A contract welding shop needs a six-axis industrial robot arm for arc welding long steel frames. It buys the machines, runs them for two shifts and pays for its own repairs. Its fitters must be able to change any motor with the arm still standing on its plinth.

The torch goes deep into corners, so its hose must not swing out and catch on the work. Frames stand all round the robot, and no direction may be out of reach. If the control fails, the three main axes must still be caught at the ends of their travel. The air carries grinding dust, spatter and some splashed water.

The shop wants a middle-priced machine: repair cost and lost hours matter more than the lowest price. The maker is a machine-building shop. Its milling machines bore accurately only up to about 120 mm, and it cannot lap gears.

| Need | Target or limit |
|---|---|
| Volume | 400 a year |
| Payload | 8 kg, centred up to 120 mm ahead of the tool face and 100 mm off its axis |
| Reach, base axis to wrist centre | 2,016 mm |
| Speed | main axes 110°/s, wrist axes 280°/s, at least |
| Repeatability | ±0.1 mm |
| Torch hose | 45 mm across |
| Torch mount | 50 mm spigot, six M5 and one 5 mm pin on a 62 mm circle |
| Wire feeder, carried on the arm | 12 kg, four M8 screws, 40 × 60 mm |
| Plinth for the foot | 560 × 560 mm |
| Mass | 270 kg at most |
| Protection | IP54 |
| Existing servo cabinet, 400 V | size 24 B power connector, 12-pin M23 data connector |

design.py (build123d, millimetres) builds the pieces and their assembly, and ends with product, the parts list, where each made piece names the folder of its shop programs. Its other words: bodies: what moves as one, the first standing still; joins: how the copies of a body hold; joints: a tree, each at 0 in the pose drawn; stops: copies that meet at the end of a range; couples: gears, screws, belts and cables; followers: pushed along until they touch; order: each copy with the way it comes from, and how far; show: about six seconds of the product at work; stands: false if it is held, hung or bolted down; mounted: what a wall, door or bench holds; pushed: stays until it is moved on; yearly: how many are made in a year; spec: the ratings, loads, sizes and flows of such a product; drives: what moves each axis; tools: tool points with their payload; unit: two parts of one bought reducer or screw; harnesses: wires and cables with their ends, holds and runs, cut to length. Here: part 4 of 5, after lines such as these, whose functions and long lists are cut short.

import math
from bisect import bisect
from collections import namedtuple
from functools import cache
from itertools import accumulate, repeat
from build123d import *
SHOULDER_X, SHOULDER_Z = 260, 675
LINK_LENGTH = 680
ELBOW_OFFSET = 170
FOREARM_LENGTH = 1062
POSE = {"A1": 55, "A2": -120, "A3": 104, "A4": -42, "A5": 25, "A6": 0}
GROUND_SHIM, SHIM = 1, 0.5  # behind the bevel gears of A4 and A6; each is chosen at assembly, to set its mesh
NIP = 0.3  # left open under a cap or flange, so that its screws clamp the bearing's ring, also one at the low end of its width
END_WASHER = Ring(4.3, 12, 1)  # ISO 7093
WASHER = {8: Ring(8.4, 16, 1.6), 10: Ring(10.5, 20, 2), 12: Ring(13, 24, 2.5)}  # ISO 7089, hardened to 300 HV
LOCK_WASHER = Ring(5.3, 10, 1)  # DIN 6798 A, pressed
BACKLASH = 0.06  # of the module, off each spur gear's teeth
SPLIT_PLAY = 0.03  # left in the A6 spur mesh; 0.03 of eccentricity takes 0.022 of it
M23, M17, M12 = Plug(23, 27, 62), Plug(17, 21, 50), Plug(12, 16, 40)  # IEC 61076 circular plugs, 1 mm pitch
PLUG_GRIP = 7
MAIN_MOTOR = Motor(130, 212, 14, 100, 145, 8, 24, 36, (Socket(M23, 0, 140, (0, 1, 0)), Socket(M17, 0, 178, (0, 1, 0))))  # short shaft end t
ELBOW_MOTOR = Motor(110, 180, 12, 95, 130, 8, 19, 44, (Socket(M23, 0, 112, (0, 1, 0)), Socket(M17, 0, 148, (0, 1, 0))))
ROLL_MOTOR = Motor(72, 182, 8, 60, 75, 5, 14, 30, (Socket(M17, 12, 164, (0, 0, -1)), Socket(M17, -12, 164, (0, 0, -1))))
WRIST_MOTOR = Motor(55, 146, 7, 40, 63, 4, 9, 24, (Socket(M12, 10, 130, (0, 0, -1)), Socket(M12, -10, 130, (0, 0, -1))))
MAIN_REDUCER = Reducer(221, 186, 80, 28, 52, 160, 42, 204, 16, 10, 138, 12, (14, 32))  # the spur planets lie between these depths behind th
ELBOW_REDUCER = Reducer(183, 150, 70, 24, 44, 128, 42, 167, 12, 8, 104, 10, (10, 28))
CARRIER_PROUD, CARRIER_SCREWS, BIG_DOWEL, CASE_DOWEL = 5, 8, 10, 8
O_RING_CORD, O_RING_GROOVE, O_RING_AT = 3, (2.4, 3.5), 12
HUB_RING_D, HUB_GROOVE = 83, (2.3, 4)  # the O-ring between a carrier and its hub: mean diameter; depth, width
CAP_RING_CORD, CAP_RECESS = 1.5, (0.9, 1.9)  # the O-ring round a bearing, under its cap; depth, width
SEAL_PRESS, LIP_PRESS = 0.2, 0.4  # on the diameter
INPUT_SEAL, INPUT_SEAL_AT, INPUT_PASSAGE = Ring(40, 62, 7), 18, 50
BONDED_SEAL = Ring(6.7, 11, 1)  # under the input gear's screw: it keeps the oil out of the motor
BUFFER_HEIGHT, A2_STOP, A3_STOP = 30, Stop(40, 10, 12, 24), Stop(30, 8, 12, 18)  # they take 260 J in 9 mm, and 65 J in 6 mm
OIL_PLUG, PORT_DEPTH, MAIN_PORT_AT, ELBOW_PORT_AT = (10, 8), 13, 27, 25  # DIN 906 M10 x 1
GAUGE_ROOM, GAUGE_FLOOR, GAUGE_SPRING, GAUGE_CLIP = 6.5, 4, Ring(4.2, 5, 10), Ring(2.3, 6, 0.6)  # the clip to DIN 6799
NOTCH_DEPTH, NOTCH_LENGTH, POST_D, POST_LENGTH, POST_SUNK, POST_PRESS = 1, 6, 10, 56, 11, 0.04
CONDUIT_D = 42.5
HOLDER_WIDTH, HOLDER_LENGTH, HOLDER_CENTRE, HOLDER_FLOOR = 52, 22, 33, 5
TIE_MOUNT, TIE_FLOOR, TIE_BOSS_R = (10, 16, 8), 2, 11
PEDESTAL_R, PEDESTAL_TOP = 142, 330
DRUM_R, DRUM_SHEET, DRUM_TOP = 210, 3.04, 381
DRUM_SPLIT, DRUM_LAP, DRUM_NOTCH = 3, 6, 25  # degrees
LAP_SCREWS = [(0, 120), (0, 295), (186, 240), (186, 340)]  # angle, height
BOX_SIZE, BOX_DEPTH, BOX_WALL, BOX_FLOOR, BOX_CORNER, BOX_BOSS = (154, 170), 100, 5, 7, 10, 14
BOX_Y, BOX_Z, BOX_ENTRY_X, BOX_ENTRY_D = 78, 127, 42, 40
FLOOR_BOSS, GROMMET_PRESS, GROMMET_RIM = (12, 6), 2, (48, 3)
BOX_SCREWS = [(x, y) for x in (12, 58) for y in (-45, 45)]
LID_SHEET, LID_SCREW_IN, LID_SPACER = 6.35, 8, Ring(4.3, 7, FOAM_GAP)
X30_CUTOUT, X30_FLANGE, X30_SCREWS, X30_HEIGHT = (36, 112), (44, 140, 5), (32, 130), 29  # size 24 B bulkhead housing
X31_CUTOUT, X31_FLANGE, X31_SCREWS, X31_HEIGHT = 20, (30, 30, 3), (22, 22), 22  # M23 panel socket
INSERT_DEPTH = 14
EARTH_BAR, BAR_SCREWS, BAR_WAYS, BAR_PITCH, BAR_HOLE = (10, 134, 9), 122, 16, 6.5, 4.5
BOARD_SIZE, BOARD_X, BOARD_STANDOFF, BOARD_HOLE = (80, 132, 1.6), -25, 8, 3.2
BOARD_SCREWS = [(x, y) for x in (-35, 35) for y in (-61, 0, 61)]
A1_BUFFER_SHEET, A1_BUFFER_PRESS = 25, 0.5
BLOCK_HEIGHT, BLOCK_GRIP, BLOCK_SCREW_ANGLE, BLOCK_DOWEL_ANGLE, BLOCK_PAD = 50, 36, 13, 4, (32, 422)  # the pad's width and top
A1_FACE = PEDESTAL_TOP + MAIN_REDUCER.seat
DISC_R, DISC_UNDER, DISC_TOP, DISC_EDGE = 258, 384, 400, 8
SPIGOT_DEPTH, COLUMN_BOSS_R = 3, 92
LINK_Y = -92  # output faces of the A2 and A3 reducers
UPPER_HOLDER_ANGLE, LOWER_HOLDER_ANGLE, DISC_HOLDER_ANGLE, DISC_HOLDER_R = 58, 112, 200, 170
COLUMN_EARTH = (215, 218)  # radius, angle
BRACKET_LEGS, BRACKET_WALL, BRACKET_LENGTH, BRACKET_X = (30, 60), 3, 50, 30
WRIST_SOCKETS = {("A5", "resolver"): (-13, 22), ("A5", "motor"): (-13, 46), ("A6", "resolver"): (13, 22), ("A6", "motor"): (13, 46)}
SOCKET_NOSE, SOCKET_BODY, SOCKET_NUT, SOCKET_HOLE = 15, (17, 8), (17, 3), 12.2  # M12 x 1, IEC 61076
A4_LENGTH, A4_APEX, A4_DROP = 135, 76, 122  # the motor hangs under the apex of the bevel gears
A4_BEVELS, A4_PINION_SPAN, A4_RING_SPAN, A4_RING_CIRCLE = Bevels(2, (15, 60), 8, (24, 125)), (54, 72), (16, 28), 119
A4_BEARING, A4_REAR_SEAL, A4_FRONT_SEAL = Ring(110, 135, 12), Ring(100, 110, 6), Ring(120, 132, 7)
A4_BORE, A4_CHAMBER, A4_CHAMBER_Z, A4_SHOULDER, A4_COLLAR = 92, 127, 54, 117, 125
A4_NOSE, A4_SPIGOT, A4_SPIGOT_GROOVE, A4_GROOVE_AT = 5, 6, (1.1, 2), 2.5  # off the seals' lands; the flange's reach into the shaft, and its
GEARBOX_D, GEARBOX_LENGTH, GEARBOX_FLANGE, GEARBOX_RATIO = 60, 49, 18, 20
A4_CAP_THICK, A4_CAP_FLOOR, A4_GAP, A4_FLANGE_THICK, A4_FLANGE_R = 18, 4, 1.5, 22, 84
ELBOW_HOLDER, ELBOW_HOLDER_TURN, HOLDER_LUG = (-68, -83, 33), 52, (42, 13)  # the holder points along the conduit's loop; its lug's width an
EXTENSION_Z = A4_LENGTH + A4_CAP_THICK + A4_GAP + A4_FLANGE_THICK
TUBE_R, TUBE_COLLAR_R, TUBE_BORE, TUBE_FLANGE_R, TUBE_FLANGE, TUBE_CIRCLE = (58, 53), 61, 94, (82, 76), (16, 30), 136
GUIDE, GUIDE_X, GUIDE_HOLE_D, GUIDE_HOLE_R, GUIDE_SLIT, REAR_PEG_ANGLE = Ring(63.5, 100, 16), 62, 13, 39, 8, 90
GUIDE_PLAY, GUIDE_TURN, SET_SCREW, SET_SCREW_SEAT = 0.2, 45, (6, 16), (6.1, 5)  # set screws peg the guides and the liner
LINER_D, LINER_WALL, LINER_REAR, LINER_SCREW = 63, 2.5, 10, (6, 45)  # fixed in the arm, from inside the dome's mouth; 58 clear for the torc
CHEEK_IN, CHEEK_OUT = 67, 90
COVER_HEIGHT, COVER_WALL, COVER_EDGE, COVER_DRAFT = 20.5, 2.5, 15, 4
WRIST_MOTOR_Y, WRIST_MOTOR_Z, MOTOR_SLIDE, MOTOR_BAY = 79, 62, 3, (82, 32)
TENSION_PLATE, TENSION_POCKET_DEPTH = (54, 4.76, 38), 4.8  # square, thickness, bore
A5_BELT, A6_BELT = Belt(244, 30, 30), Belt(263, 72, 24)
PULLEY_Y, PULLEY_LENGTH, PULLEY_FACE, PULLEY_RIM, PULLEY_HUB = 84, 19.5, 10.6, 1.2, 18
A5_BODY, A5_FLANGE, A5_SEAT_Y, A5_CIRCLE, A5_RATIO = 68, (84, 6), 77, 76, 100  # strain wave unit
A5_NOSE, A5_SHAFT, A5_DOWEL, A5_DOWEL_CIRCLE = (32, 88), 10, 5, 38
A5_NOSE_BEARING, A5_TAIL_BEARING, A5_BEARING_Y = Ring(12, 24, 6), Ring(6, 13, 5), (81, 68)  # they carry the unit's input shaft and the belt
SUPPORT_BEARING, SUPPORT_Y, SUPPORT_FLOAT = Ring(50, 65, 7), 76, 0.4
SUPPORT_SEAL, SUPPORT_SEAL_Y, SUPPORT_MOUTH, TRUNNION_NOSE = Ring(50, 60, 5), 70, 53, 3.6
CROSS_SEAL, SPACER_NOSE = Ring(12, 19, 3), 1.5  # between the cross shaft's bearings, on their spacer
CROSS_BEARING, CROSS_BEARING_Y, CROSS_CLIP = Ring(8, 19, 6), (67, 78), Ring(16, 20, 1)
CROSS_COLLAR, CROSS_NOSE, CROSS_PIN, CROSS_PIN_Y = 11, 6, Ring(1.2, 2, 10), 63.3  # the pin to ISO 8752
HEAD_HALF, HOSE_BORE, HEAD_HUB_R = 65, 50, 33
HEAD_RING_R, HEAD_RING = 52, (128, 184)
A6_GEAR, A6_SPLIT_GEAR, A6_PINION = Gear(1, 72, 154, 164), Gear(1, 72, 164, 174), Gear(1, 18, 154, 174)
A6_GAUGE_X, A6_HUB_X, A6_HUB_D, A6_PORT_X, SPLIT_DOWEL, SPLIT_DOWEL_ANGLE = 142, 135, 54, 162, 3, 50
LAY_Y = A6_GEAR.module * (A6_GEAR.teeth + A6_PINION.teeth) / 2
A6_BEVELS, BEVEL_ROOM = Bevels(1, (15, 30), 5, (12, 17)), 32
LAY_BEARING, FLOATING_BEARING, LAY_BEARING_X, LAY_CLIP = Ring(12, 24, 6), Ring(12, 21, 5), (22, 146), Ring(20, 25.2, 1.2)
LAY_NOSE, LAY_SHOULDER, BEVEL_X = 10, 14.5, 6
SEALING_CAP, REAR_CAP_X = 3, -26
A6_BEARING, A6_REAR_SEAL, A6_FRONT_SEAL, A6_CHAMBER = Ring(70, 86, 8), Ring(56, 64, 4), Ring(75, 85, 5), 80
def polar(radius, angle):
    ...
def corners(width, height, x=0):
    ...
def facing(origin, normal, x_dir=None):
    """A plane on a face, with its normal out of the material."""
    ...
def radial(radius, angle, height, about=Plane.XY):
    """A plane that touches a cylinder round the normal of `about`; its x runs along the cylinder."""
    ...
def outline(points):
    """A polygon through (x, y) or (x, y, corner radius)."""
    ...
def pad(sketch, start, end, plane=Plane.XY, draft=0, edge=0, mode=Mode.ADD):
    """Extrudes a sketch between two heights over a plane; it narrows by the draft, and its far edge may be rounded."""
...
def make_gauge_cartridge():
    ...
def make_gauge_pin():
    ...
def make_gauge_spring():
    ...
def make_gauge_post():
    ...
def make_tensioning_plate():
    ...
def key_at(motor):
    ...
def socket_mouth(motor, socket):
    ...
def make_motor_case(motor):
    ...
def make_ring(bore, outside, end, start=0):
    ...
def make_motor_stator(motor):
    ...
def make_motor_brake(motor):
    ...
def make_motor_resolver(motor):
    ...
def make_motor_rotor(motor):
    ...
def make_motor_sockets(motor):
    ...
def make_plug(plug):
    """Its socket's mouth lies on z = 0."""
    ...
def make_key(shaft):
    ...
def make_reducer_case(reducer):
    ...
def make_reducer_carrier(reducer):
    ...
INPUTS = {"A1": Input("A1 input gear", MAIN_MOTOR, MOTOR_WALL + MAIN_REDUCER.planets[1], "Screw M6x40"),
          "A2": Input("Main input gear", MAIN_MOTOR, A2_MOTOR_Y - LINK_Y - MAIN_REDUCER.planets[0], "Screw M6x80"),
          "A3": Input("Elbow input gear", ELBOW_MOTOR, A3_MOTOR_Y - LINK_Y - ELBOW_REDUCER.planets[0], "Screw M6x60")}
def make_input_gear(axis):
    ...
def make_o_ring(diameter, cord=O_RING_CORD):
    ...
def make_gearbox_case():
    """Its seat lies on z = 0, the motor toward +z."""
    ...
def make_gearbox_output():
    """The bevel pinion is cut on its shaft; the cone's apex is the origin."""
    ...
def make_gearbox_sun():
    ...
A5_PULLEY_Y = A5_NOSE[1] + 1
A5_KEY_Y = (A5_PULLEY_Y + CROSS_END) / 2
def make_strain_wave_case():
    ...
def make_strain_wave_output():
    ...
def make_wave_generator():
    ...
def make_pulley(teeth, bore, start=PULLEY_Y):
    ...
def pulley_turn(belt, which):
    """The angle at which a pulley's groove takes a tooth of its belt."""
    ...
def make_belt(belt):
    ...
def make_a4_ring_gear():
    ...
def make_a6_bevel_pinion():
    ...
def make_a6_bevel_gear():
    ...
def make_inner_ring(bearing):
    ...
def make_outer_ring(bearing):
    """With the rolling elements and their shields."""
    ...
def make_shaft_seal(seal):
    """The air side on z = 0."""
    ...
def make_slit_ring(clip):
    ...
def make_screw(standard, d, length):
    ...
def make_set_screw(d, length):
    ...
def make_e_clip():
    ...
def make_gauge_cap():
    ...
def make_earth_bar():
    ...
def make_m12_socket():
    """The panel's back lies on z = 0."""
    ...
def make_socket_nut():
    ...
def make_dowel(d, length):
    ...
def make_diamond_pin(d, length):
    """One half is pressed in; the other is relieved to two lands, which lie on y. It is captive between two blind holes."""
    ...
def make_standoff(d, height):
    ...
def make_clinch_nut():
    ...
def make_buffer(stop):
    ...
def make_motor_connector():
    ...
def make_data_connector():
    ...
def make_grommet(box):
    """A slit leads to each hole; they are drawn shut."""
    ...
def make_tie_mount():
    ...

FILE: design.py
def make_conduit_holder():
    """Its hinged cap is drawn shut."""
    half, top = HOLDER_WIDTH / 2, HOLDER_CENTRE + HOLDER_WIDTH / 2
    with BuildPart() as block:
        pad(outline([(8 - half, 0), (half - 8, 0), (half, 22), (half, top, half - 1), (-half, top, half - 1), (-half, 22)]), -HOLDER_LENGTH / 2, HOLDER_LENGTH / 2, ALONG)
        rod(CONDUIT_D, -HOLDER_LENGTH, HOLDER_LENGTH, facing((0, 0, HOLDER_CENTRE), (1, 0, 0)), Mode.SUBTRACT)
        drill(passing(Plane.XY.offset(top), [(0, 0)], 6, top, top - HOLDER_FLOOR))
    return block.part


BASE = Rot(0, 0, -90)
COLUMN = BASE * Rot(0, 0, POSE["A1"])
SHOULDER = COLUMN * Pos(SHOULDER_X, 0, SHOULDER_Z) * Rot(0, POSE["A2"], 0)
LINK = SHOULDER * across(0, LINK_Y, 0).location
ARM = SHOULDER * Pos(LINK_LENGTH, 0, 0) * Rot(0, POSE["A3"], 0)
A4_FIXED = ARM * ARM_FRONT.location
A4_TURNING = A4_FIXED * Rot(0, 0, POSE["A4"])
EXTENSION = A4_TURNING * Pos(0, 0, EXTENSION_Z)
WRIST = ARM * Pos(FOREARM_LENGTH, 0, ELBOW_OFFSET) * Rot(POSE["A4"], 0, 0)
CHEEKS = [WRIST * RIGHT.location, WRIST * LEFT.location]
HEAD = WRIST * Rot(0, POSE["A5"], 0)
A6_FIXED = HEAD * ALONG.location
OVER = Rot(180, 0, 0)


def up(distance):
    return Pos(0, 0, distance)


def meshed(gear, turn, line, other):
    """The angle of the other gear, which lies toward `line`, when this one stands at `turn`."""
    return (line + 180 + 180 / other.teeth - (turn - line) * gear.teeth / other.teeth) % (360 / other.teeth)


GEARBOX = A4_FIXED * GEARBOX_FACE.location * up(GROUND_SHIM)
PINION = GEARBOX * Rot(0, 0, (180 - (POSE["A4"] + 90) * A4_BEVELS.teeth[1]) / A4_BEVELS.teeth[0])
DRIVEN = [cheek * Rot(0, 0, pulley_turn(belt, 0)) for cheek, belt in zip(CHEEKS, (A5_BELT, A6_BELT))]
DRIVERS = [cheek * Pos(*wrist_motor_at(belt)) * Rot(0, 0, pulley_turn(belt, 1)) for cheek, belt in zip(CHEEKS, (A5_BELT, A6_BELT))]
LAY_TURN = (180 - (pulley_turn(A6_BELT, 0) - POSE["A5"]) * A6_BEVELS.teeth[0]) / A6_BEVELS.teeth[1]
LAY = HEAD * LAY_LINE.location * Rot(0, 0, LAY_TURN)
SPLIT_TURN = math.degrees((2 * BACKLASH - SPLIT_PLAY / A6_GEAR.module) / A6_GEAR.teeth)
FLANGE, A6_HUB = (A6_FIXED * Rot(0, 0, meshed(A6_PINION, LAY_TURN, 180, A6_GEAR) + side * SPLIT_TURN) for side in (1, -1))
IN_CHEEK = up(WRIST_MOTOR_Y) * OVER

Drive = namedtuple("Drive", "kind motor body case rotor")
DRIVES = {"A1": Drive("Main", MAIN_MOTOR, "column", *[COLUMN * A1_MOTOR_FACE.location] * 2),
          "A2": Drive("Main", MAIN_MOTOR, "column", *[COLUMN * A2_MOTOR_FACE.location] * 2),
          "A3": Drive("Elbow", ELBOW_MOTOR, "arm", *[ARM * A3_MOTOR_FACE.location] * 2),
          "A4": Drive("Roll", ROLL_MOTOR, "arm", *[GEARBOX * up(GEARBOX_FLANGE)] * 2),
          "A5": Drive("Wrist", WRIST_MOTOR, "wrist", CHEEKS[0] * Pos(*wrist_motor_at(A5_BELT)) * IN_CHEEK, DRIVERS[0] * IN_CHEEK),
          "A6": Drive("Wrist", WRIST_MOTOR, "wrist", CHEEKS[1] * Pos(*wrist_motor_at(A6_BELT)) * IN_CHEEK, DRIVERS[1] * IN_CHEEK)}
HOLDERS = {"foot": BASE * mouths(LOWER_HOLDER_HOLE)[0] * Rot(0, 0, LOWER_HOLDER_ANGLE + 90),
           "under disc": COLUMN * mouths(UPPER_HOLDER_HOLE)[0] * Rot(0, 0, -UPPER_HOLDER_ANGLE - 90),
           "disc": COLUMN * Rot(0, 0, DISC_HOLDER_ANGLE + 90) * Pos(0, -DISC_HOLDER_R, DISC_TOP),
           "link": LINK * mouths(LINK_HOLDER_HOLE)[0],
           "elbow": A4_FIXED * mouths(ELBOW_HOLDER_HOLE)[0] * Rot(0, 0, -ELBOW_HOLDER_TURN)}
TIES = {"column": COLUMN * mouths(COLUMN_TIE_HOLE)[0] * Rot(0, 0, 90), "arm": A4_FIXED * mouths(ARM_TIE_HOLE)[0] * Rot(0, 0, -90)}
BRACKET = ARM * PLUG_FACE.location * Pos(BRACKET_X, 0) * Rot(0, 0, 180)
SOCKETS = {name: BRACKET * place * OVER for name, place in zip(WRIST_SOCKETS, mouths(SOCKET_HOLES))}
EARTHS = {"column earth": COLUMN * mouths(COLUMN_EARTH_HOLE)[0] * Rot(0, 0, COLUMN_EARTH[1] - 90), "link earth": LINK * mouths(LINK_EARTH_HOLE)[0] * Rot(0, 0, 90),
          "arm earth out": ARM * mouths(ARM_EARTH_HOLES)[0] * Rot(0, 0, 180), "arm earth": ARM * mouths(ARM_EARTH_HOLES)[1] * Rot(0, 0, 90),
          "wrist earth": WRIST * mouths(FORK_EARTH_HOLE)[0] * Rot(0, 0, 205)}  # each lug points along its x
GUIDES = [ARM * A4_LINE.offset(GUIDE_X).location * Rot(0, 0, REAR_PEG_ANGLE + GUIDE_TURN), EXTENSION * up(FRONT_GUIDE_Z - GUIDE.width / 2)]
GUIDE_PEG = mouths(GUIDE_PEG_HOLE, SET_SCREW[1] - GUIDE_PEG_HOLE.depth)[0]
LINER = GUIDES[0] * up(LINER_REAR - GUIDE_X)
MOTOR_BOX, DATA_BOX = (BASE * place for place in BOX_PLACES)
LID_Z = BOX_DEPTH + LID_SPACER.width + LID_SHEET
BAR = MOTOR_BOX * BOSS_TOPS.location * Pos(BOARD_X, 0)
BOARD = DATA_BOX * BOSS_TOPS.location * Pos(BOARD_X, 0, BOARD_STANDOFF)

# ================================================================ every copy's place and body, in the order of assembly
PLACES, BODIES, JOINS = {}, {}, []


def point(frame, *local):
    return [round(v, 4) for v in (frame * Pos(*local or (0, 0, 0))).position]


def heading(frame, *local):
    return [round(v, 7) for v in (frame * Pos(*local or (0, 0, 1))).position - frame.position]


def copy_of(piece, body, place, pressed=None):
    PLACES.setdefault(piece, []).append(place)
    name = f"{piece}-{len(PLACES[piece])}"
    BODIES.setdefault(body, []).append(name)
    if pressed:
        JOINS.append([name, pressed, "press"])
    return name


def put(piece, body, places, way=(0, 0, 1), travel=80, pressed=None):
    """Steps for copies that come in from `way`, given in their own frames."""
    steps = []
    for place in places if isinstance(places, list) else [places]:
        name, side = copy_of(piece, body, place, pressed), heading(place, *way)
        if steps and math.dist(steps[-1]["from"], side) < 1e-5:
            steps[-1]["put"].append(name)
        else:
            steps.append({"put": [name], "from": side, "travel": travel})
    return steps


def swung_in(piece, body, places, rise, aside, pressed=None):
    """Steps for copies that are brought in from the side, and then along their own axis."""
    return [{"put": [copy_of(piece, body, place, pressed)], "path": [heading(place, 0, 0, rise), heading(place, *side, 0)]} for place, side in zip(places, aside)]


def flange_screws(size, frame, holes, lift):
    return swung_in(size, "wrist", [frame * place for place in mouths(holes, lift)], 50, holes.points)


def unit(parts, way=(0, 0, 1), travel=100):
    """The step for the parts (piece, body, place) of one bought unit."""
    return [{"put": [copy_of(*part) for part in parts], "from": heading(parts[0][2], *way), "travel": travel}]


def group(name, steps, side, travel=120):
    return [{"group": name, "steps": steps}, {"put": ["@" + name], "from": side, "travel": travel}]


def screws(size, body, frame, holes, lift=0):
    return put(size, body, [frame * place for place in mouths(holes, lift)], travel=int(size.rpartition("x")[2]) + 20)


def bearing(name, outer, inner, place, way=(0, 0, 1), travel=60):
    return unit([(name + " outer ring", outer, place), (name + " inner ring", inner, place)], way, travel)


def holder(name, body):
    return [*put("Conduit holder", body, HOLDERS[name]), *put("Screw M6x16", body, HOLDERS[name] * up(HOLDER_FLOOR))]


def tie_mount(body):
    return [*put("Tie mount", body, TIES[body], travel=20), *put("Button screw M4x8", body, TIES[body] * up(TIE_FLOOR), travel=20)]


def output_screws(size, body, frame, holes, d):
    """On hardened washers, which let the casting bear their full preload: M12 70 kN at 128 N m, M10 48 kN at 73 N m."""
    seat = -holes.counterbore[1]
    return [*put(f"Washer M{d}", body, [frame * place for place in mouths(holes, seat)]), *screws(size, body, frame, holes, seat + WASHER[d].width)]


def dowels(body, frame, piece, *patterns):
    d = patterns[0].d
    return put(f"Dowel {d}x{2 * d}", body, [frame * place for holes in patterns for place in mouths(holes, -d)], pressed=piece)


def locating_pins(size, body, frame, piece, *pairs):
    """A round dowel and a diamond pin in each pair of holes, 1 short of the floor."""
    return [step for k, kind in enumerate(("Dowel ", "Diamond pin "))
            for step in put(kind + size, body, [frame * mouths(holes, 1 - holes.depth)[k] for holes in pairs], pressed=piece)]


def earth_screw(body, *names):
    return [*put("Lock washer", body, [EARTHS[name] for name in names], travel=30), *put("Earth screw", body, [EARTHS[name] * up(LOCK_WASHER.width) for name in names], travel=30)]


def gauge(axis, body, frame, hole):
    seat = frame * mouths(hole)[0]
    lower, upper = (seat * up(z) for z in CLIP_PLACES)
    pin = [*put("Gauge pin", body, seat), *put("E-clip", body, upper, (-1, 0, 0), 10), *put("Gauge spring", body, seat * up(GAUGE_FLOOR), BACK)]
    steps = [*put("Gauge cartridge", body, seat), *group(axis + " gauge pin", pin, heading(seat)), *put("E-clip", body, lower, (-1, 0, 0), 10)]
    return [*group(axis + " gauge", steps, heading(seat), 60), *put("Gauge cap", body, seat, travel=30)]


def gauge_post(body, frame, hole, piece):
    (x, y), = hole.points
    return put("Gauge post", body, frame * mouths(hole, POST_LENGTH - POST_SUNK)[0] * Rot(0, 0, math.degrees(math.atan2(y, x))), pressed=piece)


def plugs(body, frame, ports):
    return put("Oil plug", body, [frame * mouths(threaded)[0] for threaded, _ in ports], travel=25)


def hub_ring(body, frame, *seats):
    return put("Hub O-ring", body, [frame * seat.plane.offset(-SPIGOT_DEPTH - HUB_GROOVE[0] / 2).location for seat in seats])


def servo(axis):
    kind, motor, body, case, rotor = DRIVES[axis]
    parts = [(f"{kind} motor {part}", body, case) for part in ("case", "stator", "brake", "resolver", "sockets")]
    return [*unit([*parts, (f"{kind} motor rotor", axis + " rotor", rotor)]),
            *put(f"Key for shaft {motor.shaft}", axis + " rotor", rotor * key_plane(motor.shaft, key_at(motor)).location, travel=20)]


def main_drive(axis, housing):
    kind, motor, body, case, rotor = DRIVES[axis]
    gear = INPUTS[axis]
    gear_tip = rotor * up(-gear.reach) * OVER
    return [*put("Input shaft seal", body, case * up(INPUT_SEAL.width - INPUT_SEAL_AT) * OVER, BACK, pressed=housing),
            *group(axis + " motor", [*servo(axis), *put(gear.piece, axis + " rotor", rotor, BACK),
                                     *put("Bonded seal", axis + " rotor", gear_tip),
                                     *put(gear.screw, axis + " rotor", gear_tip * up(BONDED_SEAL.width))], heading(case), 320),
            *put("Screw M8x25" if motor is ELBOW_MOTOR else "Screw M8x30", body, [case * Pos(x, y, motor.flange) for x, y in motor_screws(motor)], travel=300)]


def wrist_motor(axis):
    case, cheek = DRIVES[axis].case, DRIVES[axis].case * OVER * up(CHEEK_OUT - WRIST_MOTOR_Y)
    return [*put("Tensioning plate", "wrist", cheek * up(-TENSION_POCKET_DEPTH)),
            *group(axis + " motor", servo(axis), heading(case), 220),
            *put("Screw M4x18", "wrist", [case * Pos(x, y, WRIST_MOTOR.flange) for x, y in motor_screws(WRIST_MOTOR)], travel=200)]


def end_screw(body, place):
    return [*put("Large washer M4", body, place), *put("Button screw M4x8", body, place * up(END_WASHER.width))]


def belt_drive(axis, side, driven, driver):
    """Both pulleys go onto their shafts with the belt already round them."""
    wheels = [(driven, axis + " input", DRIVEN[side]), (driver, axis + " rotor", DRIVERS[side])]
    return [*group(axis + " pulleys", [*put(*wheels[0]), *put(axis + " belt", "wrist", CHEEKS[side]), *put(*wheels[1])], heading(CHEEKS[side])),
            *[step for _, body, place in wheels for step in end_screw(body, place * up(PULLEY_END))]]


def closed_box(name, frame, pattern, screw, flange):
    lid_steps = [*put(name + " lid", "base", frame * up(LID_Z - LID_SHEET)), *put(name + " connector", "base", frame * Pos(BOX_ENTRY_X, 0, LID_Z)),
                 *put(screw, "base", [frame * Pos(x, y, LID_Z + flange[2]) for x, y in corners(*pattern, BOX_ENTRY_X)])]
    return [*put("Lid gasket", "base", frame * up(BOX_DEPTH)), *put("Lid spacer", "base", [frame * place for place in mouths(LID_HOLES)]),
            *group(name.lower() + " lid", lid_steps, heading(frame)), *screws("Screw M4x16", "base", frame, LID_HOLES, LID_Z - BOX_DEPTH)]


BACK = (0, 0, -1)
CAP_RING_Z = (NIP - CAP_RECESS[0]) / 2
SPLIT_SIDE = (*polar(1, 90 + DRUM_SPLIT), 0)
A1_AXIS, A2_AXIS, A3_AXIS = up(A1_FACE), across(SHOULDER_X, LINK_Y, SHOULDER_Z).location, across(0, LINK_Y, 0).location

BASE_STEPS = [
    *put("Base frame", "base", BASE),
    *plugs("base", BASE, [A1_DRAIN]),
    *holder("foot", "base"),
    *locating_pins("8x16", "base", BASE, "Base frame-1", A1_CASE_DOWELS),
    *group("A1 reducer", [*unit([("Main reducer case", "base", BASE * A1_AXIS), ("Main reducer carrier", "column", COLUMN * A1_AXIS)]),
                          *put("Main O-ring", "base", BASE * up(PEDESTAL_TOP - O_RING_AT), BACK)], heading(BASE)),
    *screws("Screw M10x40", "base", BASE, A1_CASE_HOLES, MAIN_REDUCER.seat - MAIN_REDUCER.flange_top),
    *put("Trailing stop", "trailing stop", BASE * up(CHANNEL_FLOOR)),
    *put("A1 buffer", "base", BASE * up(CHANNEL_FLOOR), pressed="Base frame-1"),
    *put("A1 buffer", "base", BASE * up(CHANNEL_FLOOR + A1_BUFFER_SHEET) * OVER, BACK, pressed="Base frame-1"),
    *gauge_post("base", BASE, A1_POST_HOLE, "Base frame-1"),
    *put("Washer M8", "base", BASE * mouths(EARTH_BOLT_HOLE)[0]),
    *put("Earth bolt", "base", BASE * mouths(EARTH_BOLT_HOLE, WASHER[8].width)[0]),
    *put("Junction box", "base", [MOTOR_BOX, DATA_BOX]),
    *put("Screw M6x16", "base", [box * Pos(x, y, BOX_FLOOR) for box in (MOTOR_BOX, DATA_BOX) for x, y in BOX_SCREWS], travel=120),
    *put("Motor grommet", "base", MOTOR_BOX * Pos(BOX_ENTRY_X, 0), travel=120, pressed="Junction box-1"),
    *put("Data grommet", "base", DATA_BOX * Pos(BOX_ENTRY_X, 0), travel=120, pressed="Junction box-2"),
    *put("Earth bar", "base", BAR, travel=120),
    *put("Lock washer", "base", [MOTOR_BOX * place for place in mouths(BAR_HOLES, EARTH_BAR[2])], travel=120),
    *put("Screw M5x16", "base", [MOTOR_BOX * place for place in mouths(BAR_HOLES, EARTH_BAR[2] + LOCK_WASHER.width)], travel=120),
    *put("Board standoff", "base", [BOARD * Pos(x, y, -BOARD_STANDOFF) for x, y in BOARD_SCREWS], travel=120),
    *put("Resolver board", "base", BOARD, travel=120),
    *put("Screw M3x6", "base", [BOARD * Pos(x, y, BOARD_SIZE[2]) for x, y in BOARD_SCREWS], travel=120),
]
COLUMN_STEPS = [
    *group("column", [*put("Rotating column", "column", COLUMN), *hub_ring("column", COLUMN, A1_CARRIER_SEAT),
                      *dowels("column", COLUMN, "Rotating column-1", DISC_DOWEL_HOLES),
                      *locating_pins("10x20", "column", COLUMN, "Rotating column-1", A1_CARRIER_DOWELS),
                      *locating_pins("8x16", "column", COLUMN, "Rotating column-1", A2_CASE_DOWELS),
                      *put("Stop block", "column", COLUMN * STOP_SEAT.location * OVER, BACK),
                      *screws("Screw M10x60", "column", COLUMN, STOP_HOLES, BLOCK_GRIP),
                      *holder("under disc", "column"), *holder("disc", "column"),
                      *gauge("A1", "column", COLUMN, A1_GAUGE_HOLE), *gauge("A2", "column", COLUMN, A2_GAUGE_HOLE), *earth_screw("column", "column earth"),
                      *tie_mount("column"), *plugs("column", COLUMN, [A1_FILLER, A2_FILLER, A2_DRAIN])], heading(COLUMN)),
    *output_screws("Screw M12x35", "column", COLUMN, A1_CARRIER_HOLES, MAIN_REDUCER.out_screw),
    *main_drive("A1", "Rotating column-1"),
    *group("A2 reducer", [*unit([("Main reducer case", "column", COLUMN * A2_AXIS), ("Main reducer carrier", "link", LINK)]),
                          *put("Main O-ring", "column", COLUMN * A2_CASE_FACE.offset(-O_RING_AT).location, BACK)], heading(LINK)),
    *screws("Screw M10x40", "column", COLUMN, A2_CASE_HOLES, MAIN_REDUCER.seat - MAIN_REDUCER.flange_top),
    *main_drive("A2", "Rotating column-1"),
]
LINK_STEPS = [
    *group("link arm", [*put("Link arm", "link", LINK), *hub_ring("link", LINK, *LINK_SEATS), *holder("link", "link"),
                        *locating_pins("10x20", "link", LINK, "Link arm-1", *LINK_DOWEL_HOLES), *earth_screw("link", "link earth"),
                        *put("A2 buffer", "link", [LINK * mouths(hole)[0] for hole in A2_BUFFER_HOLES], travel=30),
                        *put("A3 buffer", "link", [LINK * mouths(hole)[0] for hole in A3_BUFFER_HOLES], travel=30)], heading(LINK)),
    *output_screws("Screw M12x40", "link", LINK, LINK_HOLES[0], MAIN_REDUCER.out_screw),
    *group("arm", [*put("Arm housing", "arm", ARM), *locating_pins("8x16", "arm", ARM, "Arm housing-1", A3_CASE_DOWELS),
                   *group("A3 reducer", [*unit([("Elbow reducer case", "arm", ARM * A3_AXIS), ("Elbow reducer carrier", "link", LINK * Pos(LINK_LENGTH, 0, 0))]),
                                         *put("Elbow O-ring", "arm", ARM * A3_CASE_FACE.offset(-O_RING_AT).location, BACK)], heading(LINK)),
                   *screws("Screw M8x35", "arm", ARM, A3_CASE_HOLES, ELBOW_REDUCER.seat - ELBOW_REDUCER.flange_top),
                   *main_drive("A3", "Arm housing-1"),
                   *plugs("arm", ARM, A3_PORTS), *earth_screw("arm", "arm earth out", "arm earth"),
                   *put("Socket bracket", "arm", BRACKET),
                   *screws("Screw M5x12", "arm", ARM, BRACKET_HOLES, BRACKET_WALL),
                   *put("M12 socket", "arm", list(SOCKETS.values()), BACK, 30),
                   *put("Socket nut", "arm", [place * up(BRACKET_WALL) for place in SOCKETS.values()], travel=30),
                   *gauge("A3", "arm", ARM, A3_GAUGE_HOLE),
                   *put("Harness guide", "arm", GUIDES[0]),
                   *put("Set screw M6x16", "arm", GUIDES[0] * GUIDE_PEG, travel=40),
                   *locating_pins("6x16", "arm", ARM, "Arm housing-1", ARM_DOWEL_HOLES)], heading(LINK, *BACK)),
    *output_screws("Screw M10x40", "link", LINK, LINK_HOLES[1], ELBOW_REDUCER.out_screw),
]

A4_STEPS = [
    *group("A4 drive", [
        *put("A4 housing", "arm", A4_FIXED),
        *holder("elbow", "arm"), *tie_mount("arm"), *plugs("arm", A4_FIXED, A4_PORTS), *gauge_post("arm", A4_FIXED, A4_POST_HOLE, "A4 housing-1"),
        *put("A4 rear seal", "arm", A4_FIXED * up(A4_CHAMBER_Z - A4_REAR_SEAL.width), pressed="A4 housing-1"),
        *group("A4 gearbox", [*unit([("Gearbox case", "arm", GEARBOX), ("Gearbox output", "A4 pinion", PINION * up(-A4_DROP)), ("Gearbox sun", "A4 rotor", DRIVES["A4"].rotor)]),
                              *put("Gearbox shim", "arm", GEARBOX * up(-GROUND_SHIM), BACK), *put("Gearbox O-ring", "arm", GEARBOX * up(-O_RING_AT), BACK)], heading(GEARBOX)),
        *group("A4 motor", servo("A4"), heading(GEARBOX)),
        *put("Screw M5x40", "arm", [A4_FIXED * place for place in mouths(GEARBOX_HOLES, GROUND_SHIM + GEARBOX_FLANGE + ROLL_MOTOR.flange)], travel=220),
        *group("A4 shaft", [*put("A4 hollow shaft", "wrist", A4_TURNING), *put("Ring gear shim", "wrist", A4_TURNING * up(A4_RING_Z - GROUND_SHIM), BACK),
                            *put("A4 ring gear", "wrist", A4_TURNING * up(A4_APEX), BACK),
                            *screws("Screw M3x20", "wrist", A4_TURNING, A4_RING_FIXING, -A4_RING_FIXING.counterbore[1])], heading(A4_FIXED)),
        *bearing("A4 bearing", "arm", "wrist", A4_FIXED * up(A4_BEARING_Z)),
        *put("A4 cap O-ring", "arm", A4_FIXED * up(A4_LENGTH + CAP_RING_Z)),
        *put("A4 bearing cap", "arm", A4_FIXED),
        *put("A4 front seal", "arm", A4_FIXED * up(A4_CAP_END) * OVER, BACK, pressed="A4 bearing cap-1"),
        *screws("Screw M6x16", "arm", A4_FIXED, A4_CAP_HOLE, A4_CAP_FLOOR)], heading(A4_FIXED)),
    *screws("Screw M6x150", "arm", A4_FIXED, A4_TIE_HOLES, A4_CAP_FLOOR),
    *group("A4 flange", [*put("A4 output flange", "wrist", A4_TURNING), *put("A4 flange O-ring", "wrist", A4_TURNING * up(A4_GROOVE_Z), BACK)], heading(A4_FIXED)),
    *screws("Screw M5x40", "wrist", A4_TURNING, A4_FLANGE_FIXING),
    *put("Dowel 6x16", "wrist", A4_TURNING * mouths(A4_FLANGE_DOWEL_HOLE, -9)[0], pressed="A4 output flange-1"),
    *put("Arm extension", "wrist", EXTENSION),
    *flange_screws("Screw M6x25", A4_TURNING, A4_FLANGE_HOLES, TUBE_FLANGE[0]),
    *gauge("A4", "wrist", EXTENSION, A4_GAUGE_HOLE),
    *put("Dowel 6x16", "wrist", EXTENSION * mouths(EXTENSION_DOWEL_HOLES[1], -9)[0], pressed="Arm extension-1"),
    *put("Harness guide", "wrist", GUIDES[1]),
    *put("Set screw M6x16", "wrist", GUIDES[1] * GUIDE_PEG, travel=40),
]
HEAD_STEPS = [
    *put("Swivel head", "head", HEAD),
    *dowels("head", HEAD, "Swivel head-1", A5_DOWEL_HOLES),
    *group("pinion shaft", [*put("Pinion shaft", "A6 pinion", LAY),
                            *bearing("Floating bearing", "head", "A6 pinion", LAY * up(LAY_BEARING_X[1]), BACK, 170),
                            *put("Pinion shaft sleeve", "A6 pinion", LAY, BACK, 170),
                            *bearing("Pinion bearing", "head", "A6 pinion", LAY * up(LAY_BEARING_X[0]), BACK),
                            *put("Shim ring 10", "A6 pinion", LAY * up(LAY_BEARING_X[0] - SHIM), BACK),
                            *put("Key for shaft 10", "A6 pinion", LAY * key_plane(LAY_NOSE, LAY_KEY_X).location, travel=20)], heading(LAY, *BACK), 220),
    *put("Circlip 24", "head", LAY * up(LAY_BEARING_X[0] - LAY_CLIP.width), BACK),
    *put("A6 rear seal", "head", A6_FIXED * up(A6_CHAMBER_X - A6_REAR_SEAL.width), pressed="Swivel head-1"),
    *group("flange", [*put("Tool flange", "flange", FLANGE), *put("Dowel 3x20", "flange", FLANGE * mouths(FLANGE_DOWEL_HOLE, -7)[0], pressed="Tool flange-1"),
                      *bearing("A6 bearing", "head", "flange", A6_FIXED * up(A6_BEARING_X), BACK),
                      *put("A6 backing ring", "flange", FLANGE, BACK), *put("A6 split gear", "flange", FLANGE, BACK), *put("A6 gear", "flange", A6_HUB, BACK),
                      *screws("Screw M4x40", "flange", A6_HUB, FLANGE_FIXING, -FLANGE_FIXING.counterbore[1])], heading(FLANGE)),
    *put("A6 cap O-ring", "head", A6_FIXED * up(HEAD_RING[1] + CAP_RING_Z)),
    *put("A6 bearing cap", "head", A6_FIXED),
    *put("A6 front seal", "head", A6_FIXED * up(A6_CAP_END) * OVER, BACK, pressed="A6 bearing cap-1"),
    *screws("Screw M3x12", "head", A6_FIXED, A6_CAP_FIXING, -A6_CAP_FIXING.counterbore[1]),
    *plugs("head", HEAD, HEAD_PORTS),
    *gauge("A6", "head", HEAD, A6_GAUGE[0]),
]
WRIST_STEPS = [
    *put("Wrist fork", "wrist", WRIST),
    *group("head", HEAD_STEPS, heading(HEAD)),
    *unit([("Strain wave case", "wrist", CHEEKS[0]), ("Strain wave output", "head", HEAD * RIGHT.location), ("Wave generator", "A5 input", DRIVEN[0]),
           *[(f"{name} bearing {ring} ring", body, CHEEKS[0] * up(y)) for name, outer, y in zip(("Nose", "Tail"), ("wrist", "head"), A5_BEARING_Y)
             for ring, body in (("outer", outer), ("inner", "A5 input"))]]),
    *screws("Screw M3x12", "wrist", WRIST, A5_CASE_HOLES, A5_FLANGE[1]),
    *swung_in("Screw M5x16", "head", [HEAD * place * OVER for place in mouths(A5_OUTPUT_HOLES, -A5_OUTPUT_HOLES.depth)], 50, repeat((0, 60))),
    *put("A6 bevel gear", "A6 pinion", LAY, BACK),
    *end_screw("A6 pinion", LAY * up(BEVEL_X) * OVER),
    *put("Sealing cap", "head", LAY * up(REAR_CAP_X), BACK, pressed="Swivel head-1"),
    *swung_in("Sealing cap", "head", [HEAD * LEFT.offset(HOSE_BORE / 2 + 1).location], -12, [(0, 80)], pressed="Swivel head-1"),
    *put("Support seal", "wrist", CHEEKS[1] * up(SUPPORT_SEAL_Y), pressed="Wrist fork-1"),
    *bearing("Support bearing", "wrist", "head", CHEEKS[1] * up(SUPPORT_Y)),
    *group("trunnion", [*put("Trunnion", "head", HEAD * LEFT.location),
                        *bearing("Cross shaft bearing", "head", "A6 input", DRIVEN[1] * up(CROSS_BEARING_Y[0])),
                        *put("Cross shaft seal", "head", DRIVEN[1] * up(CROSS_BEARING_Y[1]) * OVER, BACK, pressed="Trunnion-1"),
                        *put("Cross shaft spacer", "A6 input", DRIVEN[1]),
                        *bearing("Cross shaft bearing", "head", "A6 input", DRIVEN[1] * up(CROSS_BEARING_Y[1])),
                        *put("Circlip 19", "head", DRIVEN[1] * up(PULLEY_Y)),
                        *group("cross shaft", [*put("Cross shaft", "A6 input", DRIVEN[1]), *put("A6 bevel pinion", "A6 input", DRIVEN[1] * up(LAY_Y), BACK),
                                               *put("Spring pin", "A6 input", DRIVEN[1] * radial(-CROSS_PIN.width / 2, 0, CROSS_PIN_Y).location, pressed="Cross shaft-1"),
                                               *put("Shim ring 8", "A6 input", DRIVEN[1] * up(CROSS_BEARING_Y[0] - SHIM))],
                               heading(DRIVEN[1], *BACK))], heading(DRIVEN[1])),
    *screws("Screw M4x30", "head", HEAD * LEFT.location, TRUNNION_FIXING),
    *put("Key for shaft 8", "A6 input", DRIVEN[1] * key_plane(CROSS_BEARING.bore, CROSS_KEY_Y).location, travel=6),
    *put("Key for shaft 10", "A5 input", DRIVEN[0] * key_plane(A5_SHAFT, A5_KEY_Y).location, travel=10),
    *gauge("A5", "wrist", WRIST, A5_GAUGE_HOLE),
    *earth_screw("wrist", "wrist earth"),
    *wrist_motor("A5"),
    *wrist_motor("A6"),
    *belt_drive("A5", 0, "A5 driven pulley", "A5 motor pulley"),
    *belt_drive("A6", 1, "A6 large pulley", "A6 small pulley"),
]
PLUG_WAYS = {"Wrist": (0, 60), "Elbow": (0, -60)}
PLUG_STEPS = {(axis, use): swung_in(f"M{socket.plug.thread} plug", drive.body, [drive.case * socket_mouth(drive.motor, socket).location], PLUG_GRIP + 2,
                                    [PLUG_WAYS.get(drive.kind, (60, 0))])[0]
              for axis, drive in DRIVES.items() for use, socket in zip(("motor", "resolver"), drive.motor.sockets)}
ARM_PLUG_STEPS = {name: put("M12 plug", "arm", place * up(SOCKET_NOSE), travel=30)[0] for name, place in SOCKETS.items()}
CLOSING_STEPS = [
    *put("Hose liner", "arm", LINER, BACK, LINER_LENGTH + 20),
    *put("Set screw M6x45", "arm", LINER * mouths(LINER_HOLE, LINER_SCREW[1] - LINER_WALL)[0]),
    *closed_box("Motor", MOTOR_BOX, X30_SCREWS, "Screw M4x10", X30_FLANGE),
    *closed_box("Data", DATA_BOX, X31_SCREWS, "Screw M3x8", X31_FLANGE),
    *group("left shell", [*put("Left drum shell", "base", BASE),
                          *put("Clinch nut", "base", [BASE * radial(DRUM_R, *at).location * OVER for at in LAP_SCREWS], pressed="Left drum shell-1")], heading(BASE, *SPLIT_SIDE), 300),
    *put("Right drum shell", "base", BASE, [-v for v in SPLIT_SIDE], 300),
    *put("Button screw M5x8", "base", [BASE * radial(DRUM_R + 2 * DRUM_SHEET, *at).location for at in LAP_SCREWS], travel=20),
    *put("Button screw M6x10", "base", [BASE * mouths(hole, DRUM_SHEET)[0] for hole in RIM_HOLES], travel=20),
    *put("Cover standoff", "wrist", [WRIST * place for holes in COVER_HOLES for place in mouths(holes)]),
    *put("Cover gasket", "wrist", [cheek * up(CHEEK_OUT) for cheek in CHEEKS]),
    *put("Belt cover", "wrist", [cheek * up(CHEEK_OUT) for cheek in CHEEKS]),
    *put("Button screw M4x8", "wrist", [WRIST * place for holes in COVER_HOLES for place in mouths(holes, COVER_HEIGHT)]),
]
ORDER = [*BASE_STEPS, *COLUMN_STEPS, *LINK_STEPS, *A4_STEPS, *group("wrist", WRIST_STEPS, heading(EXTENSION), 280),
         *flange_screws("Screw M6x40", WRIST, FORK_HOLES, TUBE_FLANGE[1]), *PLUG_STEPS.values(), *ARM_PLUG_STEPS.values(), *CLOSING_STEPS]


def copies(name, piece):
    return [place * piece for place in PLACES[name]]


if __name__ == "__main__":
    assembly = Compound(children=[
        *copies("Base frame", make_base_frame()),  # Base frame
        *copies("Left drum shell", make_left_drum_shell()),  # Left drum shell
        *copies("Right drum shell", make_right_drum_shell()),  # Right drum shell
        *copies("Trailing stop", make_trailing_stop()),  # Trailing stop
        *copies("Junction box", make_junction_box()),  # Junction box
        *copies("Motor lid", make_motor_lid()),  # Motor lid
        *copies("Data lid", make_data_lid()),  # Data lid
        *copies("Lid gasket", make_lid_gasket()),  # Lid gasket
        *copies("Resolver board", make_resolver_board()),  # Resolver board
        *copies("Rotating column", make_rotating_column()),  # Rotating column
        *copies("Stop block", make_stop_block()),  # Stop block
        *copies("Gauge cartridge", make_gauge_cartridge()),  # Gauge cartridge
        *copies("Link arm", make_link_arm()),  # Link arm
        *copies("Arm housing", make_arm_housing()),  # Arm housing
        *copies("A4 housing", make_a4_housing()),  # A4 housing
        *copies("A4 hollow shaft", make_a4_hollow_shaft()),  # A4 hollow shaft
        *copies("A4 bearing cap", make_a4_bearing_cap()),  # A4 bearing cap
        *copies("A4 output flange", make_a4_output_flange()),  # A4 output flange
        *copies("Arm extension", make_arm_extension()),  # Arm extension
        *copies("Harness guide", make_harness_guide()),  # Harness guide
        *copies("Hose liner", make_hose_liner()),  # Hose liner
        *copies("Wrist fork", make_wrist_fork()),  # Wrist fork
        *copies("Belt cover", make_belt_cover()),  # Belt cover
        *copies("Cover gasket", make_cover_gasket()),  # Cover gasket
        *copies("A1 buffer", make_a1_buffer()),  # A1 buffer
        *copies("Gauge pin", make_gauge_pin()),  # Gauge pin
        *copies("Gauge spring", make_gauge_spring()),  # Gauge spring
        *copies("Gauge post", make_gauge_post()),  # Gauge post
        *copies("Socket bracket", make_socket_bracket()),  # Socket bracket
        *copies("Ring gear shim", make_ring_gear_shim()),  # Ring gear shim
        *copies("Gearbox shim", make_gearbox_shim()),  # Gearbox shim
        *copies("Tensioning plate", make_tensioning_plate()),  # Tensioning plate
        *copies("Swivel head", make_swivel_head()),  # Swivel head
        *copies("Trunnion", make_trunnion()),  # Trunnion
        *copies("Cross shaft", make_cross_shaft()),  # Cross shaft
        *copies("Cross shaft spacer", make_cross_shaft_spacer()),  # Cross shaft spacer
        *copies("Pinion shaft", make_pinion_shaft()),  # Pinion shaft
        *copies("Pinion shaft sleeve", make_pinion_shaft_sleeve()),  # Pinion shaft sleeve
        *copies("A6 gear", make_a6_gear()),  # A6 gear
        *copies("A6 split gear", make_a6_split_gear()),  # A6 split gear
        *copies("A6 backing ring", make_a6_backing_ring()),  # A6 backing ring
        *copies("Tool flange", make_tool_flange()),  # Tool flange
        *copies("A6 bearing cap", make_a6_bearing_cap()),  # A6 bearing cap
        *copies("Main motor case", make_motor_case(MAIN_MOTOR)),  # Main motor case
        *copies("Main motor stator", make_motor_stator(MAIN_MOTOR)),  # Main motor stator
        *copies("Main motor brake", make_motor_brake(MAIN_MOTOR)),  # Main motor brake
        *copies("Main motor resolver", make_motor_resolver(MAIN_MOTOR)),  # Main motor resolver
        *copies("Main motor sockets", make_motor_sockets(MAIN_MOTOR)),  # Main motor sockets
        *copies("Main motor rotor", make_motor_rotor(MAIN_MOTOR)),  # Main motor rotor
        *copies("Elbow motor case", make_motor_case(ELBOW_MOTOR)),  # Elbow motor case
        *copies("Elbow motor stator", make_motor_stator(ELBOW_MOTOR)),  # Elbow motor stator
        *copies("Elbow motor brake", make_motor_brake(ELBOW_MOTOR)),  # Elbow motor brake
        *copies("Elbow motor resolver", make_motor_resolver(ELBOW_MOTOR)),  # Elbow motor resolver
        *copies("Elbow motor sockets", make_motor_sockets(ELBOW_MOTOR)),  # Elbow motor sockets
        *copies("Elbow motor rotor", make_motor_rotor(ELBOW_MOTOR)),  # Elbow motor rotor
        *copies("Roll motor case", make_motor_case(ROLL_MOTOR)),  # Roll motor case
        *copies("Roll motor stator", make_motor_stator(ROLL_MOTOR)),  # Roll motor stator
        *copies("Roll motor brake", make_motor_brake(ROLL_MOTOR)),  # Roll motor brake
        *copies("Roll motor resolver", make_motor_resolver(ROLL_MOTOR)),  # Roll motor resolver
        *copies("Roll motor sockets", make_motor_sockets(ROLL_MOTOR)),  # Roll motor sockets
        *copies("Roll motor rotor", make_motor_rotor(ROLL_MOTOR)),  # Roll motor rotor
        *copies("Wrist motor case", make_motor_case(WRIST_MOTOR)),  # Wrist motor case
        *copies("Wrist motor stator", make_motor_stator(WRIST_MOTOR)),  # Wrist motor stator
        *copies("Wrist motor brake", make_motor_brake(WRIST_MOTOR)),  # Wrist motor brake
        *copies("Wrist motor resolver", make_motor_resolver(WRIST_MOTOR)),  # Wrist motor resolver
        *copies("Wrist motor sockets", make_motor_sockets(WRIST_MOTOR)),  # Wrist motor sockets
        *copies("Wrist motor rotor", make_motor_rotor(WRIST_MOTOR)),  # Wrist motor rotor
        *copies("Main reducer case", make_reducer_case(MAIN_REDUCER)),  # Main reducer case
        *copies("Main reducer carrier", make_reducer_carrier(MAIN_REDUCER)),  # Main reducer carrier
        *copies("A1 input gear", make_input_gear("A1")),  # A1 input gear
        *copies("Main input gear", make_input_gear("A2")),  # Main input gear
        *copies("Main O-ring", make_o_ring(MAIN_REDUCER.pilot - O_RING_GROOVE[0])),  # Main O-ring
        *copies("Elbow reducer case", make_reducer_case(ELBOW_REDUCER)),  # Elbow reducer case
        *copies("Elbow reducer carrier", make_reducer_carrier(ELBOW_REDUCER)),  # Elbow reducer carrier
        *copies("Elbow input gear", make_input_gear("A3")),  # Elbow input gear
        *copies("Elbow O-ring", make_o_ring(ELBOW_REDUCER.pilot - O_RING_GROOVE[0])),  # Elbow O-ring
        *copies("Gearbox case", make_gearbox_case()),  # Gearbox case
        *copies("Gearbox output", make_gearbox_output()),  # Gearbox output
        *copies("Gearbox sun", make_gearbox_sun()),  # Gearbox sun
        *copies("Gearbox O-ring", make_o_ring(GEARBOX_D - O_RING_GROOVE[0])),  # Gearbox O-ring
        *copies("A4 ring gear", make_a4_ring_gear()),  # A4 ring gear
        *copies("A6 bevel pinion", make_a6_bevel_pinion()),  # A6 bevel pinion
        *copies("A6 bevel gear", make_a6_bevel_gear()),  # A6 bevel gear
        *copies("Strain wave case", make_strain_wave_case()),  # Strain wave case
        *copies("Strain wave output", make_strain_wave_output()),  # Strain wave output
        *copies("Wave generator", make_wave_generator()),  # Wave generator
        *copies("Motor connector", make_motor_connector()),  # Motor connector
        *copies("Data connector", make_data_connector()),  # Data connector
        *copies("Conduit holder", make_conduit_holder()),  # Conduit holder
        *copies("Tie mount", make_tie_mount()),  # Tie mount
        *copies("Earth bar", make_earth_bar()),  # Earth bar
        *copies("M12 socket", make_m12_socket()),  # M12 socket
        *copies("Socket nut", make_socket_nut()),  # Socket nut
        *copies("Gauge cap", make_gauge_cap()),  # Gauge cap
        *copies("E-clip", make_e_clip()),  # E-clip
        *copies("Clinch nut", make_clinch_nut()),  # Clinch nut
        *copies("A5 motor pulley", make_pulley(A5_BELT.driver, WRIST_MOTOR.shaft)),  # A5 motor pulley
        *copies("A5 driven pulley", make_pulley(A5_BELT.driven, A5_SHAFT, A5_PULLEY_Y)),  # A5 driven pulley
        *copies("A6 small pulley", make_pulley(A6_BELT.driver, WRIST_MOTOR.shaft)),  # A6 small pulley
        *copies("A6 large pulley", make_pulley(A6_BELT.driven, CROSS_BEARING.bore)),  # A6 large pulley
        *copies("A5 belt", make_belt(A5_BELT)),  # A5 belt
        *copies("A6 belt", make_belt(A6_BELT)),  # A6 belt
        *copies("A4 bearing outer ring", make_outer_ring(A4_BEARING)),  # A4 bearing outer ring
        *copies("A4 bearing inner ring", make_inner_ring(A4_BEARING)),  # A4 bearing inner ring
        *copies("A6 bearing outer ring", make_outer_ring(A6_BEARING)),  # A6 bearing outer ring
        *copies("A6 bearing inner ring", make_inner_ring(A6_BEARING)),  # A6 bearing inner ring
        *copies("Support bearing outer ring", make_outer_ring(SUPPORT_BEARING)),  # Support bearing outer ring
        *copies("Support bearing inner ring", make_inner_ring(SUPPORT_BEARING)),  # Support bearing inner ring
        *copies("Pinion bearing outer ring", make_outer_ring(LAY_BEARING)),  # Pinion bearing outer ring
        *copies("Pinion bearing inner ring", make_inner_ring(LAY_BEARING)),  # Pinion bearing inner ring
        *copies("Floating bearing outer ring", make_outer_ring(FLOATING_BEARING)),  # Floating bearing outer ring
        *copies("Floating bearing inner ring", make_inner_ring(FLOATING_BEARING)),  # Floating bearing inner ring
        *copies("Nose bearing outer ring", make_outer_ring(A5_NOSE_BEARING)),  # Nose bearing outer ring
        *copies("Nose bearing inner ring", make_inner_ring(A5_NOSE_BEARING)),  # Nose bearing inner ring
        *copies("Tail bearing outer ring", make_outer_ring(A5_TAIL_BEARING)),  # Tail bearing outer ring
        *copies("Tail bearing inner ring", make_inner_ring(A5_TAIL_BEARING)),  # Tail bearing inner ring
        *copies("Cross shaft bearing outer ring", make_outer_ring(CROSS_BEARING)),  # Cross shaft bearing outer ring
        *copies("Cross shaft bearing inner ring", make_inner_ring(CROSS_BEARING)),  # Cross shaft bearing inner ring
        *copies("Input shaft seal", make_shaft_seal(INPUT_SEAL)),  # Input shaft seal
        *copies("A4 rear seal", make_shaft_seal(A4_REAR_SEAL)),  # A4 rear seal
        *copies("A4 front seal", make_shaft_seal(A4_FRONT_SEAL)),  # A4 front seal
        *copies("A6 rear seal", make_shaft_seal(A6_REAR_SEAL)),  # A6 rear seal
        *copies("A6 front seal", make_shaft_seal(A6_FRONT_SEAL)),  # A6 front seal
        *copies("Support seal", make_shaft_seal(SUPPORT_SEAL)),  # Support seal
        *copies("Cross shaft seal", make_shaft_seal(CROSS_SEAL)),  # Cross shaft seal
        *copies("A4 flange O-ring", make_o_ring(A4_BEARING.bore - A4_SPIGOT_GROOVE[0], CAP_RING_CORD)),  # A4 flange O-ring
        *copies("Hub O-ring", make_o_ring(HUB_RING_D)),  # Hub O-ring
        *copies("A4 cap O-ring", make_o_ring(A4_BEARING.outside + CAP_RING_CORD, CAP_RING_CORD)),  # A4 cap O-ring
        *copies("A6 cap O-ring", make_o_ring(A6_BEARING.outside + CAP_RING_CORD, CAP_RING_CORD)),  # A6 cap O-ring
        *copies("Bonded seal", make_ring(*BONDED_SEAL)),  # Bonded seal
        *copies("Shim ring 8", make_ring(*CROSS_SHIM)),  # Shim ring 8
        *copies("Shim ring 10", make_ring(*LAY_SHIM)),  # Shim ring 10
        *copies("Lid spacer", make_ring(*LID_SPACER)),  # Lid spacer
        *copies("Motor grommet", make_grommet("Motor")),  # Motor grommet
        *copies("Data grommet", make_grommet("Data")),  # Data grommet
        *copies("Earth screw", make_screw("ISO4762", 5, 8)),  # Earth screw
        *copies("Earth bolt", make_screw("ISO4762", 8, 12)),  # Earth bolt
        *copies("Lock washer", make_ring(*LOCK_WASHER)),  # Lock washer
        *copies("Oil plug", make_set_screw(*OIL_PLUG)),  # Oil plug
        *copies("Sealing cap", make_ring(0, BEVEL_ROOM + SEAL_PRESS, SEALING_CAP)),  # Sealing cap
        *copies("Circlip 19", make_slit_ring(CROSS_CLIP)),  # Circlip 19
        *copies("Circlip 24", make_slit_ring(LAY_CLIP)),  # Circlip 24
        *copies("A2 buffer", make_buffer(A2_STOP)),  # A2 buffer
        *copies("A3 buffer", make_buffer(A3_STOP)),  # A3 buffer
        *copies("M23 plug", make_plug(M23)),  # M23 plug
        *copies("M17 plug", make_plug(M17)),  # M17 plug
        *copies("M12 plug", make_plug(M12)),  # M12 plug
        *copies("Key for shaft 8", make_key(8)),  # Key for shaft 8
        *copies("Key for shaft 9", make_key(9)),  # Key for shaft 9
        *copies("Key for shaft 10", make_key(10)),  # Key for shaft 10
        *copies("Key for shaft 14", make_key(14)),  # Key for shaft 14
        *copies("Key for shaft 19", make_key(19)),  # Key for shaft 19
        *copies("Key for shaft 24", make_key(24)),  # Key for shaft 24
        *copies("Dowel 6x16", make_dowel(6, 16)),  # Dowel 6x16
        *copies("Dowel 8x16", make_dowel(CASE_DOWEL, 16)),  # Dowel 8x16
        *copies("Diamond pin 6x16", make_diamond_pin(6, 16)),  # Diamond pin 6x16
        *copies("Diamond pin 8x16", make_diamond_pin(CASE_DOWEL, 16)),  # Diamond pin 8x16
        *copies("Diamond pin 10x20", make_diamond_pin(BIG_DOWEL, 20)),  # Diamond pin 10x20
        *copies("Dowel 10x20", make_dowel(BIG_DOWEL, 20)),  # Dowel 10x20
        *copies("Dowel 5x10", make_dowel(A5_DOWEL, 10)),  # Dowel 5x10
        *copies("Dowel 3x20", make_dowel(SPLIT_DOWEL, 20)),  # Dowel 3x20
        *copies("Spring pin", make_slit_ring(CROSS_PIN)),  # Spring pin
        *copies("Large washer M4", make_ring(*END_WASHER)),  # Large washer M4
        *copies("Washer M8", make_ring(*WASHER[8])),  # Washer M8
        *copies("Washer M10", make_ring(*WASHER[10])),  # Washer M10
        *copies("Washer M12", make_ring(*WASHER[12])),  # Washer M12
        *copies("Board standoff", make_standoff(3, BOARD_STANDOFF)),  # Board standoff
        *copies("Cover standoff", make_standoff(4, COVER_HEIGHT - COVER_WALL)),  # Cover standoff

        *copies("Set screw M6x16", make_set_screw(*SET_SCREW)),  # Set screw M6x16
        *copies("Set screw M6x45", make_set_screw(*LINER_SCREW)),  # Set screw M6x45
        *copies("Button screw M4x8", make_screw("ISO7380", 4, 8)),  # Button screw M4x8
        *copies("Button screw M5x8", make_screw("ISO7380", 5, 8)),  # Button screw M5x8
        *copies("Button screw M6x10", make_screw("ISO7380", 6, 10)),  # Button screw M6x10
        *copies("Screw M3x6", make_screw("ISO4762", 3, 6)),  # Screw M3x6
        *copies("Screw M3x8", make_screw("ISO4762", 3, 8)),  # Screw M3x8
        *copies("Screw M3x12", make_screw("ISO4762", 3, 12)),  # Screw M3x12
        *copies("Screw M3x20", make_screw("ISO4762", 3, 20)),  # Screw M3x20
        *copies("Screw M4x10", make_screw("ISO4762", 4, 10)),  # Screw M4x10
        *copies("Screw M4x16", make_screw("ISO4762", 4, 16)),  # Screw M4x16
        *copies("Screw M4x18", make_screw("ISO4762", 4, 18)),  # Screw M4x18
        *copies("Screw M4x30", make_screw("ISO4762", 4, 30)),  # Screw M4x30
        *copies("Screw M4x40", make_screw("ISO4762", 4, 40)),  # Screw M4x40
        *copies("Screw M5x12", make_screw("ISO4762", 5, 12)),  # Screw M5x12
        *copies("Screw M5x16", make_screw("ISO4762", 5, 16)),  # Screw M5x16
        *copies("Screw M5x40", make_screw("ISO4762", 5, 40)),  # Screw M5x40
        *copies("Screw M6x16", make_screw("ISO4762", 6, 16)),  # Screw M6x16
        *copies("Screw M6x25", make_screw("ISO4762", 6, 25)),  # Screw M6x25
        *copies("Screw M6x40", make_screw("ISO4762", 6, 40)),  # Screw M6x40
        *copies("Screw M6x60", make_screw("ISO4762", 6, 60)),  # Screw M6x60
        *copies("Screw M6x80", make_screw("ISO4762", 6, 80)),  # Screw M6x80
        *copies("Screw M6x150", make_screw("ISO4762", 6, 150)),  # Screw M6x150
        *copies("Screw M8x25", make_screw("ISO4762", 8, 25)),  # Screw M8x25
        *copies("Screw M8x30", make_screw("ISO4762", 8, 30)),  # Screw M8x30
        *copies("Screw M8x35", make_screw("ISO4762", 8, 35)),  # Screw M8x35
        *copies("Screw M10x40", make_screw("ISO4762", 10, 40)),  # Screw M10x40
        *copies("Screw M10x60", make_screw("ISO4762", 10, 60)),  # Screw M10x60
        *copies("Screw M12x35", make_screw("ISO4762", 12, 35)),  # Screw M12x35
        *copies("Screw M12x40", make_screw("ISO4762", 12, 40)),  # Screw M12x40
    ])


# ================================================================ wiring
# The cabinet holds the servo amplifiers, the brake outputs and the two-channel stop circuit, which takes away torque and brake voltage.
# 400 V three-phase, one amplifier an axis, each by its own module of the motor connector: A1 and A2 5.6 A, A3 3.7 A, A4 1.5 A, A5 and A6 1.4 A; three times that at the peak.
# 24 V for the spring brakes, 0.8 A each at most, on two cores of each motor's cable.
# Earth: the motor connector's earth contact goes to a bar in the motor box, and the cell's 16 mm2 bonding cable to the base's M8 bolt.
# The bar takes each motor cable's earth core and screen, and a 4 mm2 wire each from column, link arm and arm housing; a fourth goes on to the wrist.
# 24 V, 0.5 A fused, and RS-485 by the data connector to the resolver board, which makes 5 V and 3.3 V.
# Resolver and thermistor of each motor: one screened cable of four twisted pairs to J1 to J6 of the board, its drain wire on pin 9.
# In the circular plugs and sockets each screen is clamped to the shell.
# The cables of A5 and A6 part at four sealed M12 sockets on the arm housing, pin to pin.
DATA_NETS = ["+24V", "GND", "DATA_A", "DATA_B"]
MOTOR_CORES = {"A1": (0.75, 5.6), "A2": (0.75, 5.6), "A3": (0.5, 3.7), "A4": (0.34, 1.5), "A5": (0.34, 1.4), "A6": (0.34, 1.4)}  # mm2, A
MOTOR_COLOURS = ["black", "brown", "grey", "red", "blue", "green-yellow"]
# The contacts of U, V, W, brake, brake 0 V and earth in the 5 + PE inserts. In the M23 power insert, earth is the third: it leads, and is joined to the shell.
POWER_PINS = {M23: (1, 2, 6, 4, 5, 3), M17: (1, 2, 3, 4, 5, 6), M12: (1, 2, 3, 4, 5, 6)}
PAIR_COLOURS = ["white", "brown", "green", "yellow", "grey", "pink", "blue", "red", "black"]  # the last is the sleeved drain wire
CONDUIT, EARTH_WIRE = "conduit 32", "4 mm2 flex green-yellow"
GUIDE_WAYS = {"A5": (270, 180), "A6": (180, 0)}  # the holes taken in the two guides
X30_INSIDE, X31_INSIDE = (box * Pos(BOX_ENTRY_X, 0, LID_Z - INSERT_DEPTH) * OVER for box in (MOTOR_BOX, DATA_BOX))
MODULE_PITCH, JACKET_END, GROMMET_MIDDLE = 14.7, 24, (BOX_FLOOR + GROMMET_RIM[1]) / 2
BAR_WAY = {"A1": 1, "A2": 3, "A3": 5, "column": 7, "link": 8, "arm": 9, "A4": 10, "A5": 12, "A6": 14, "X30": 16}  # a motor cable takes two
EARTHED = ("column", "link", "arm")
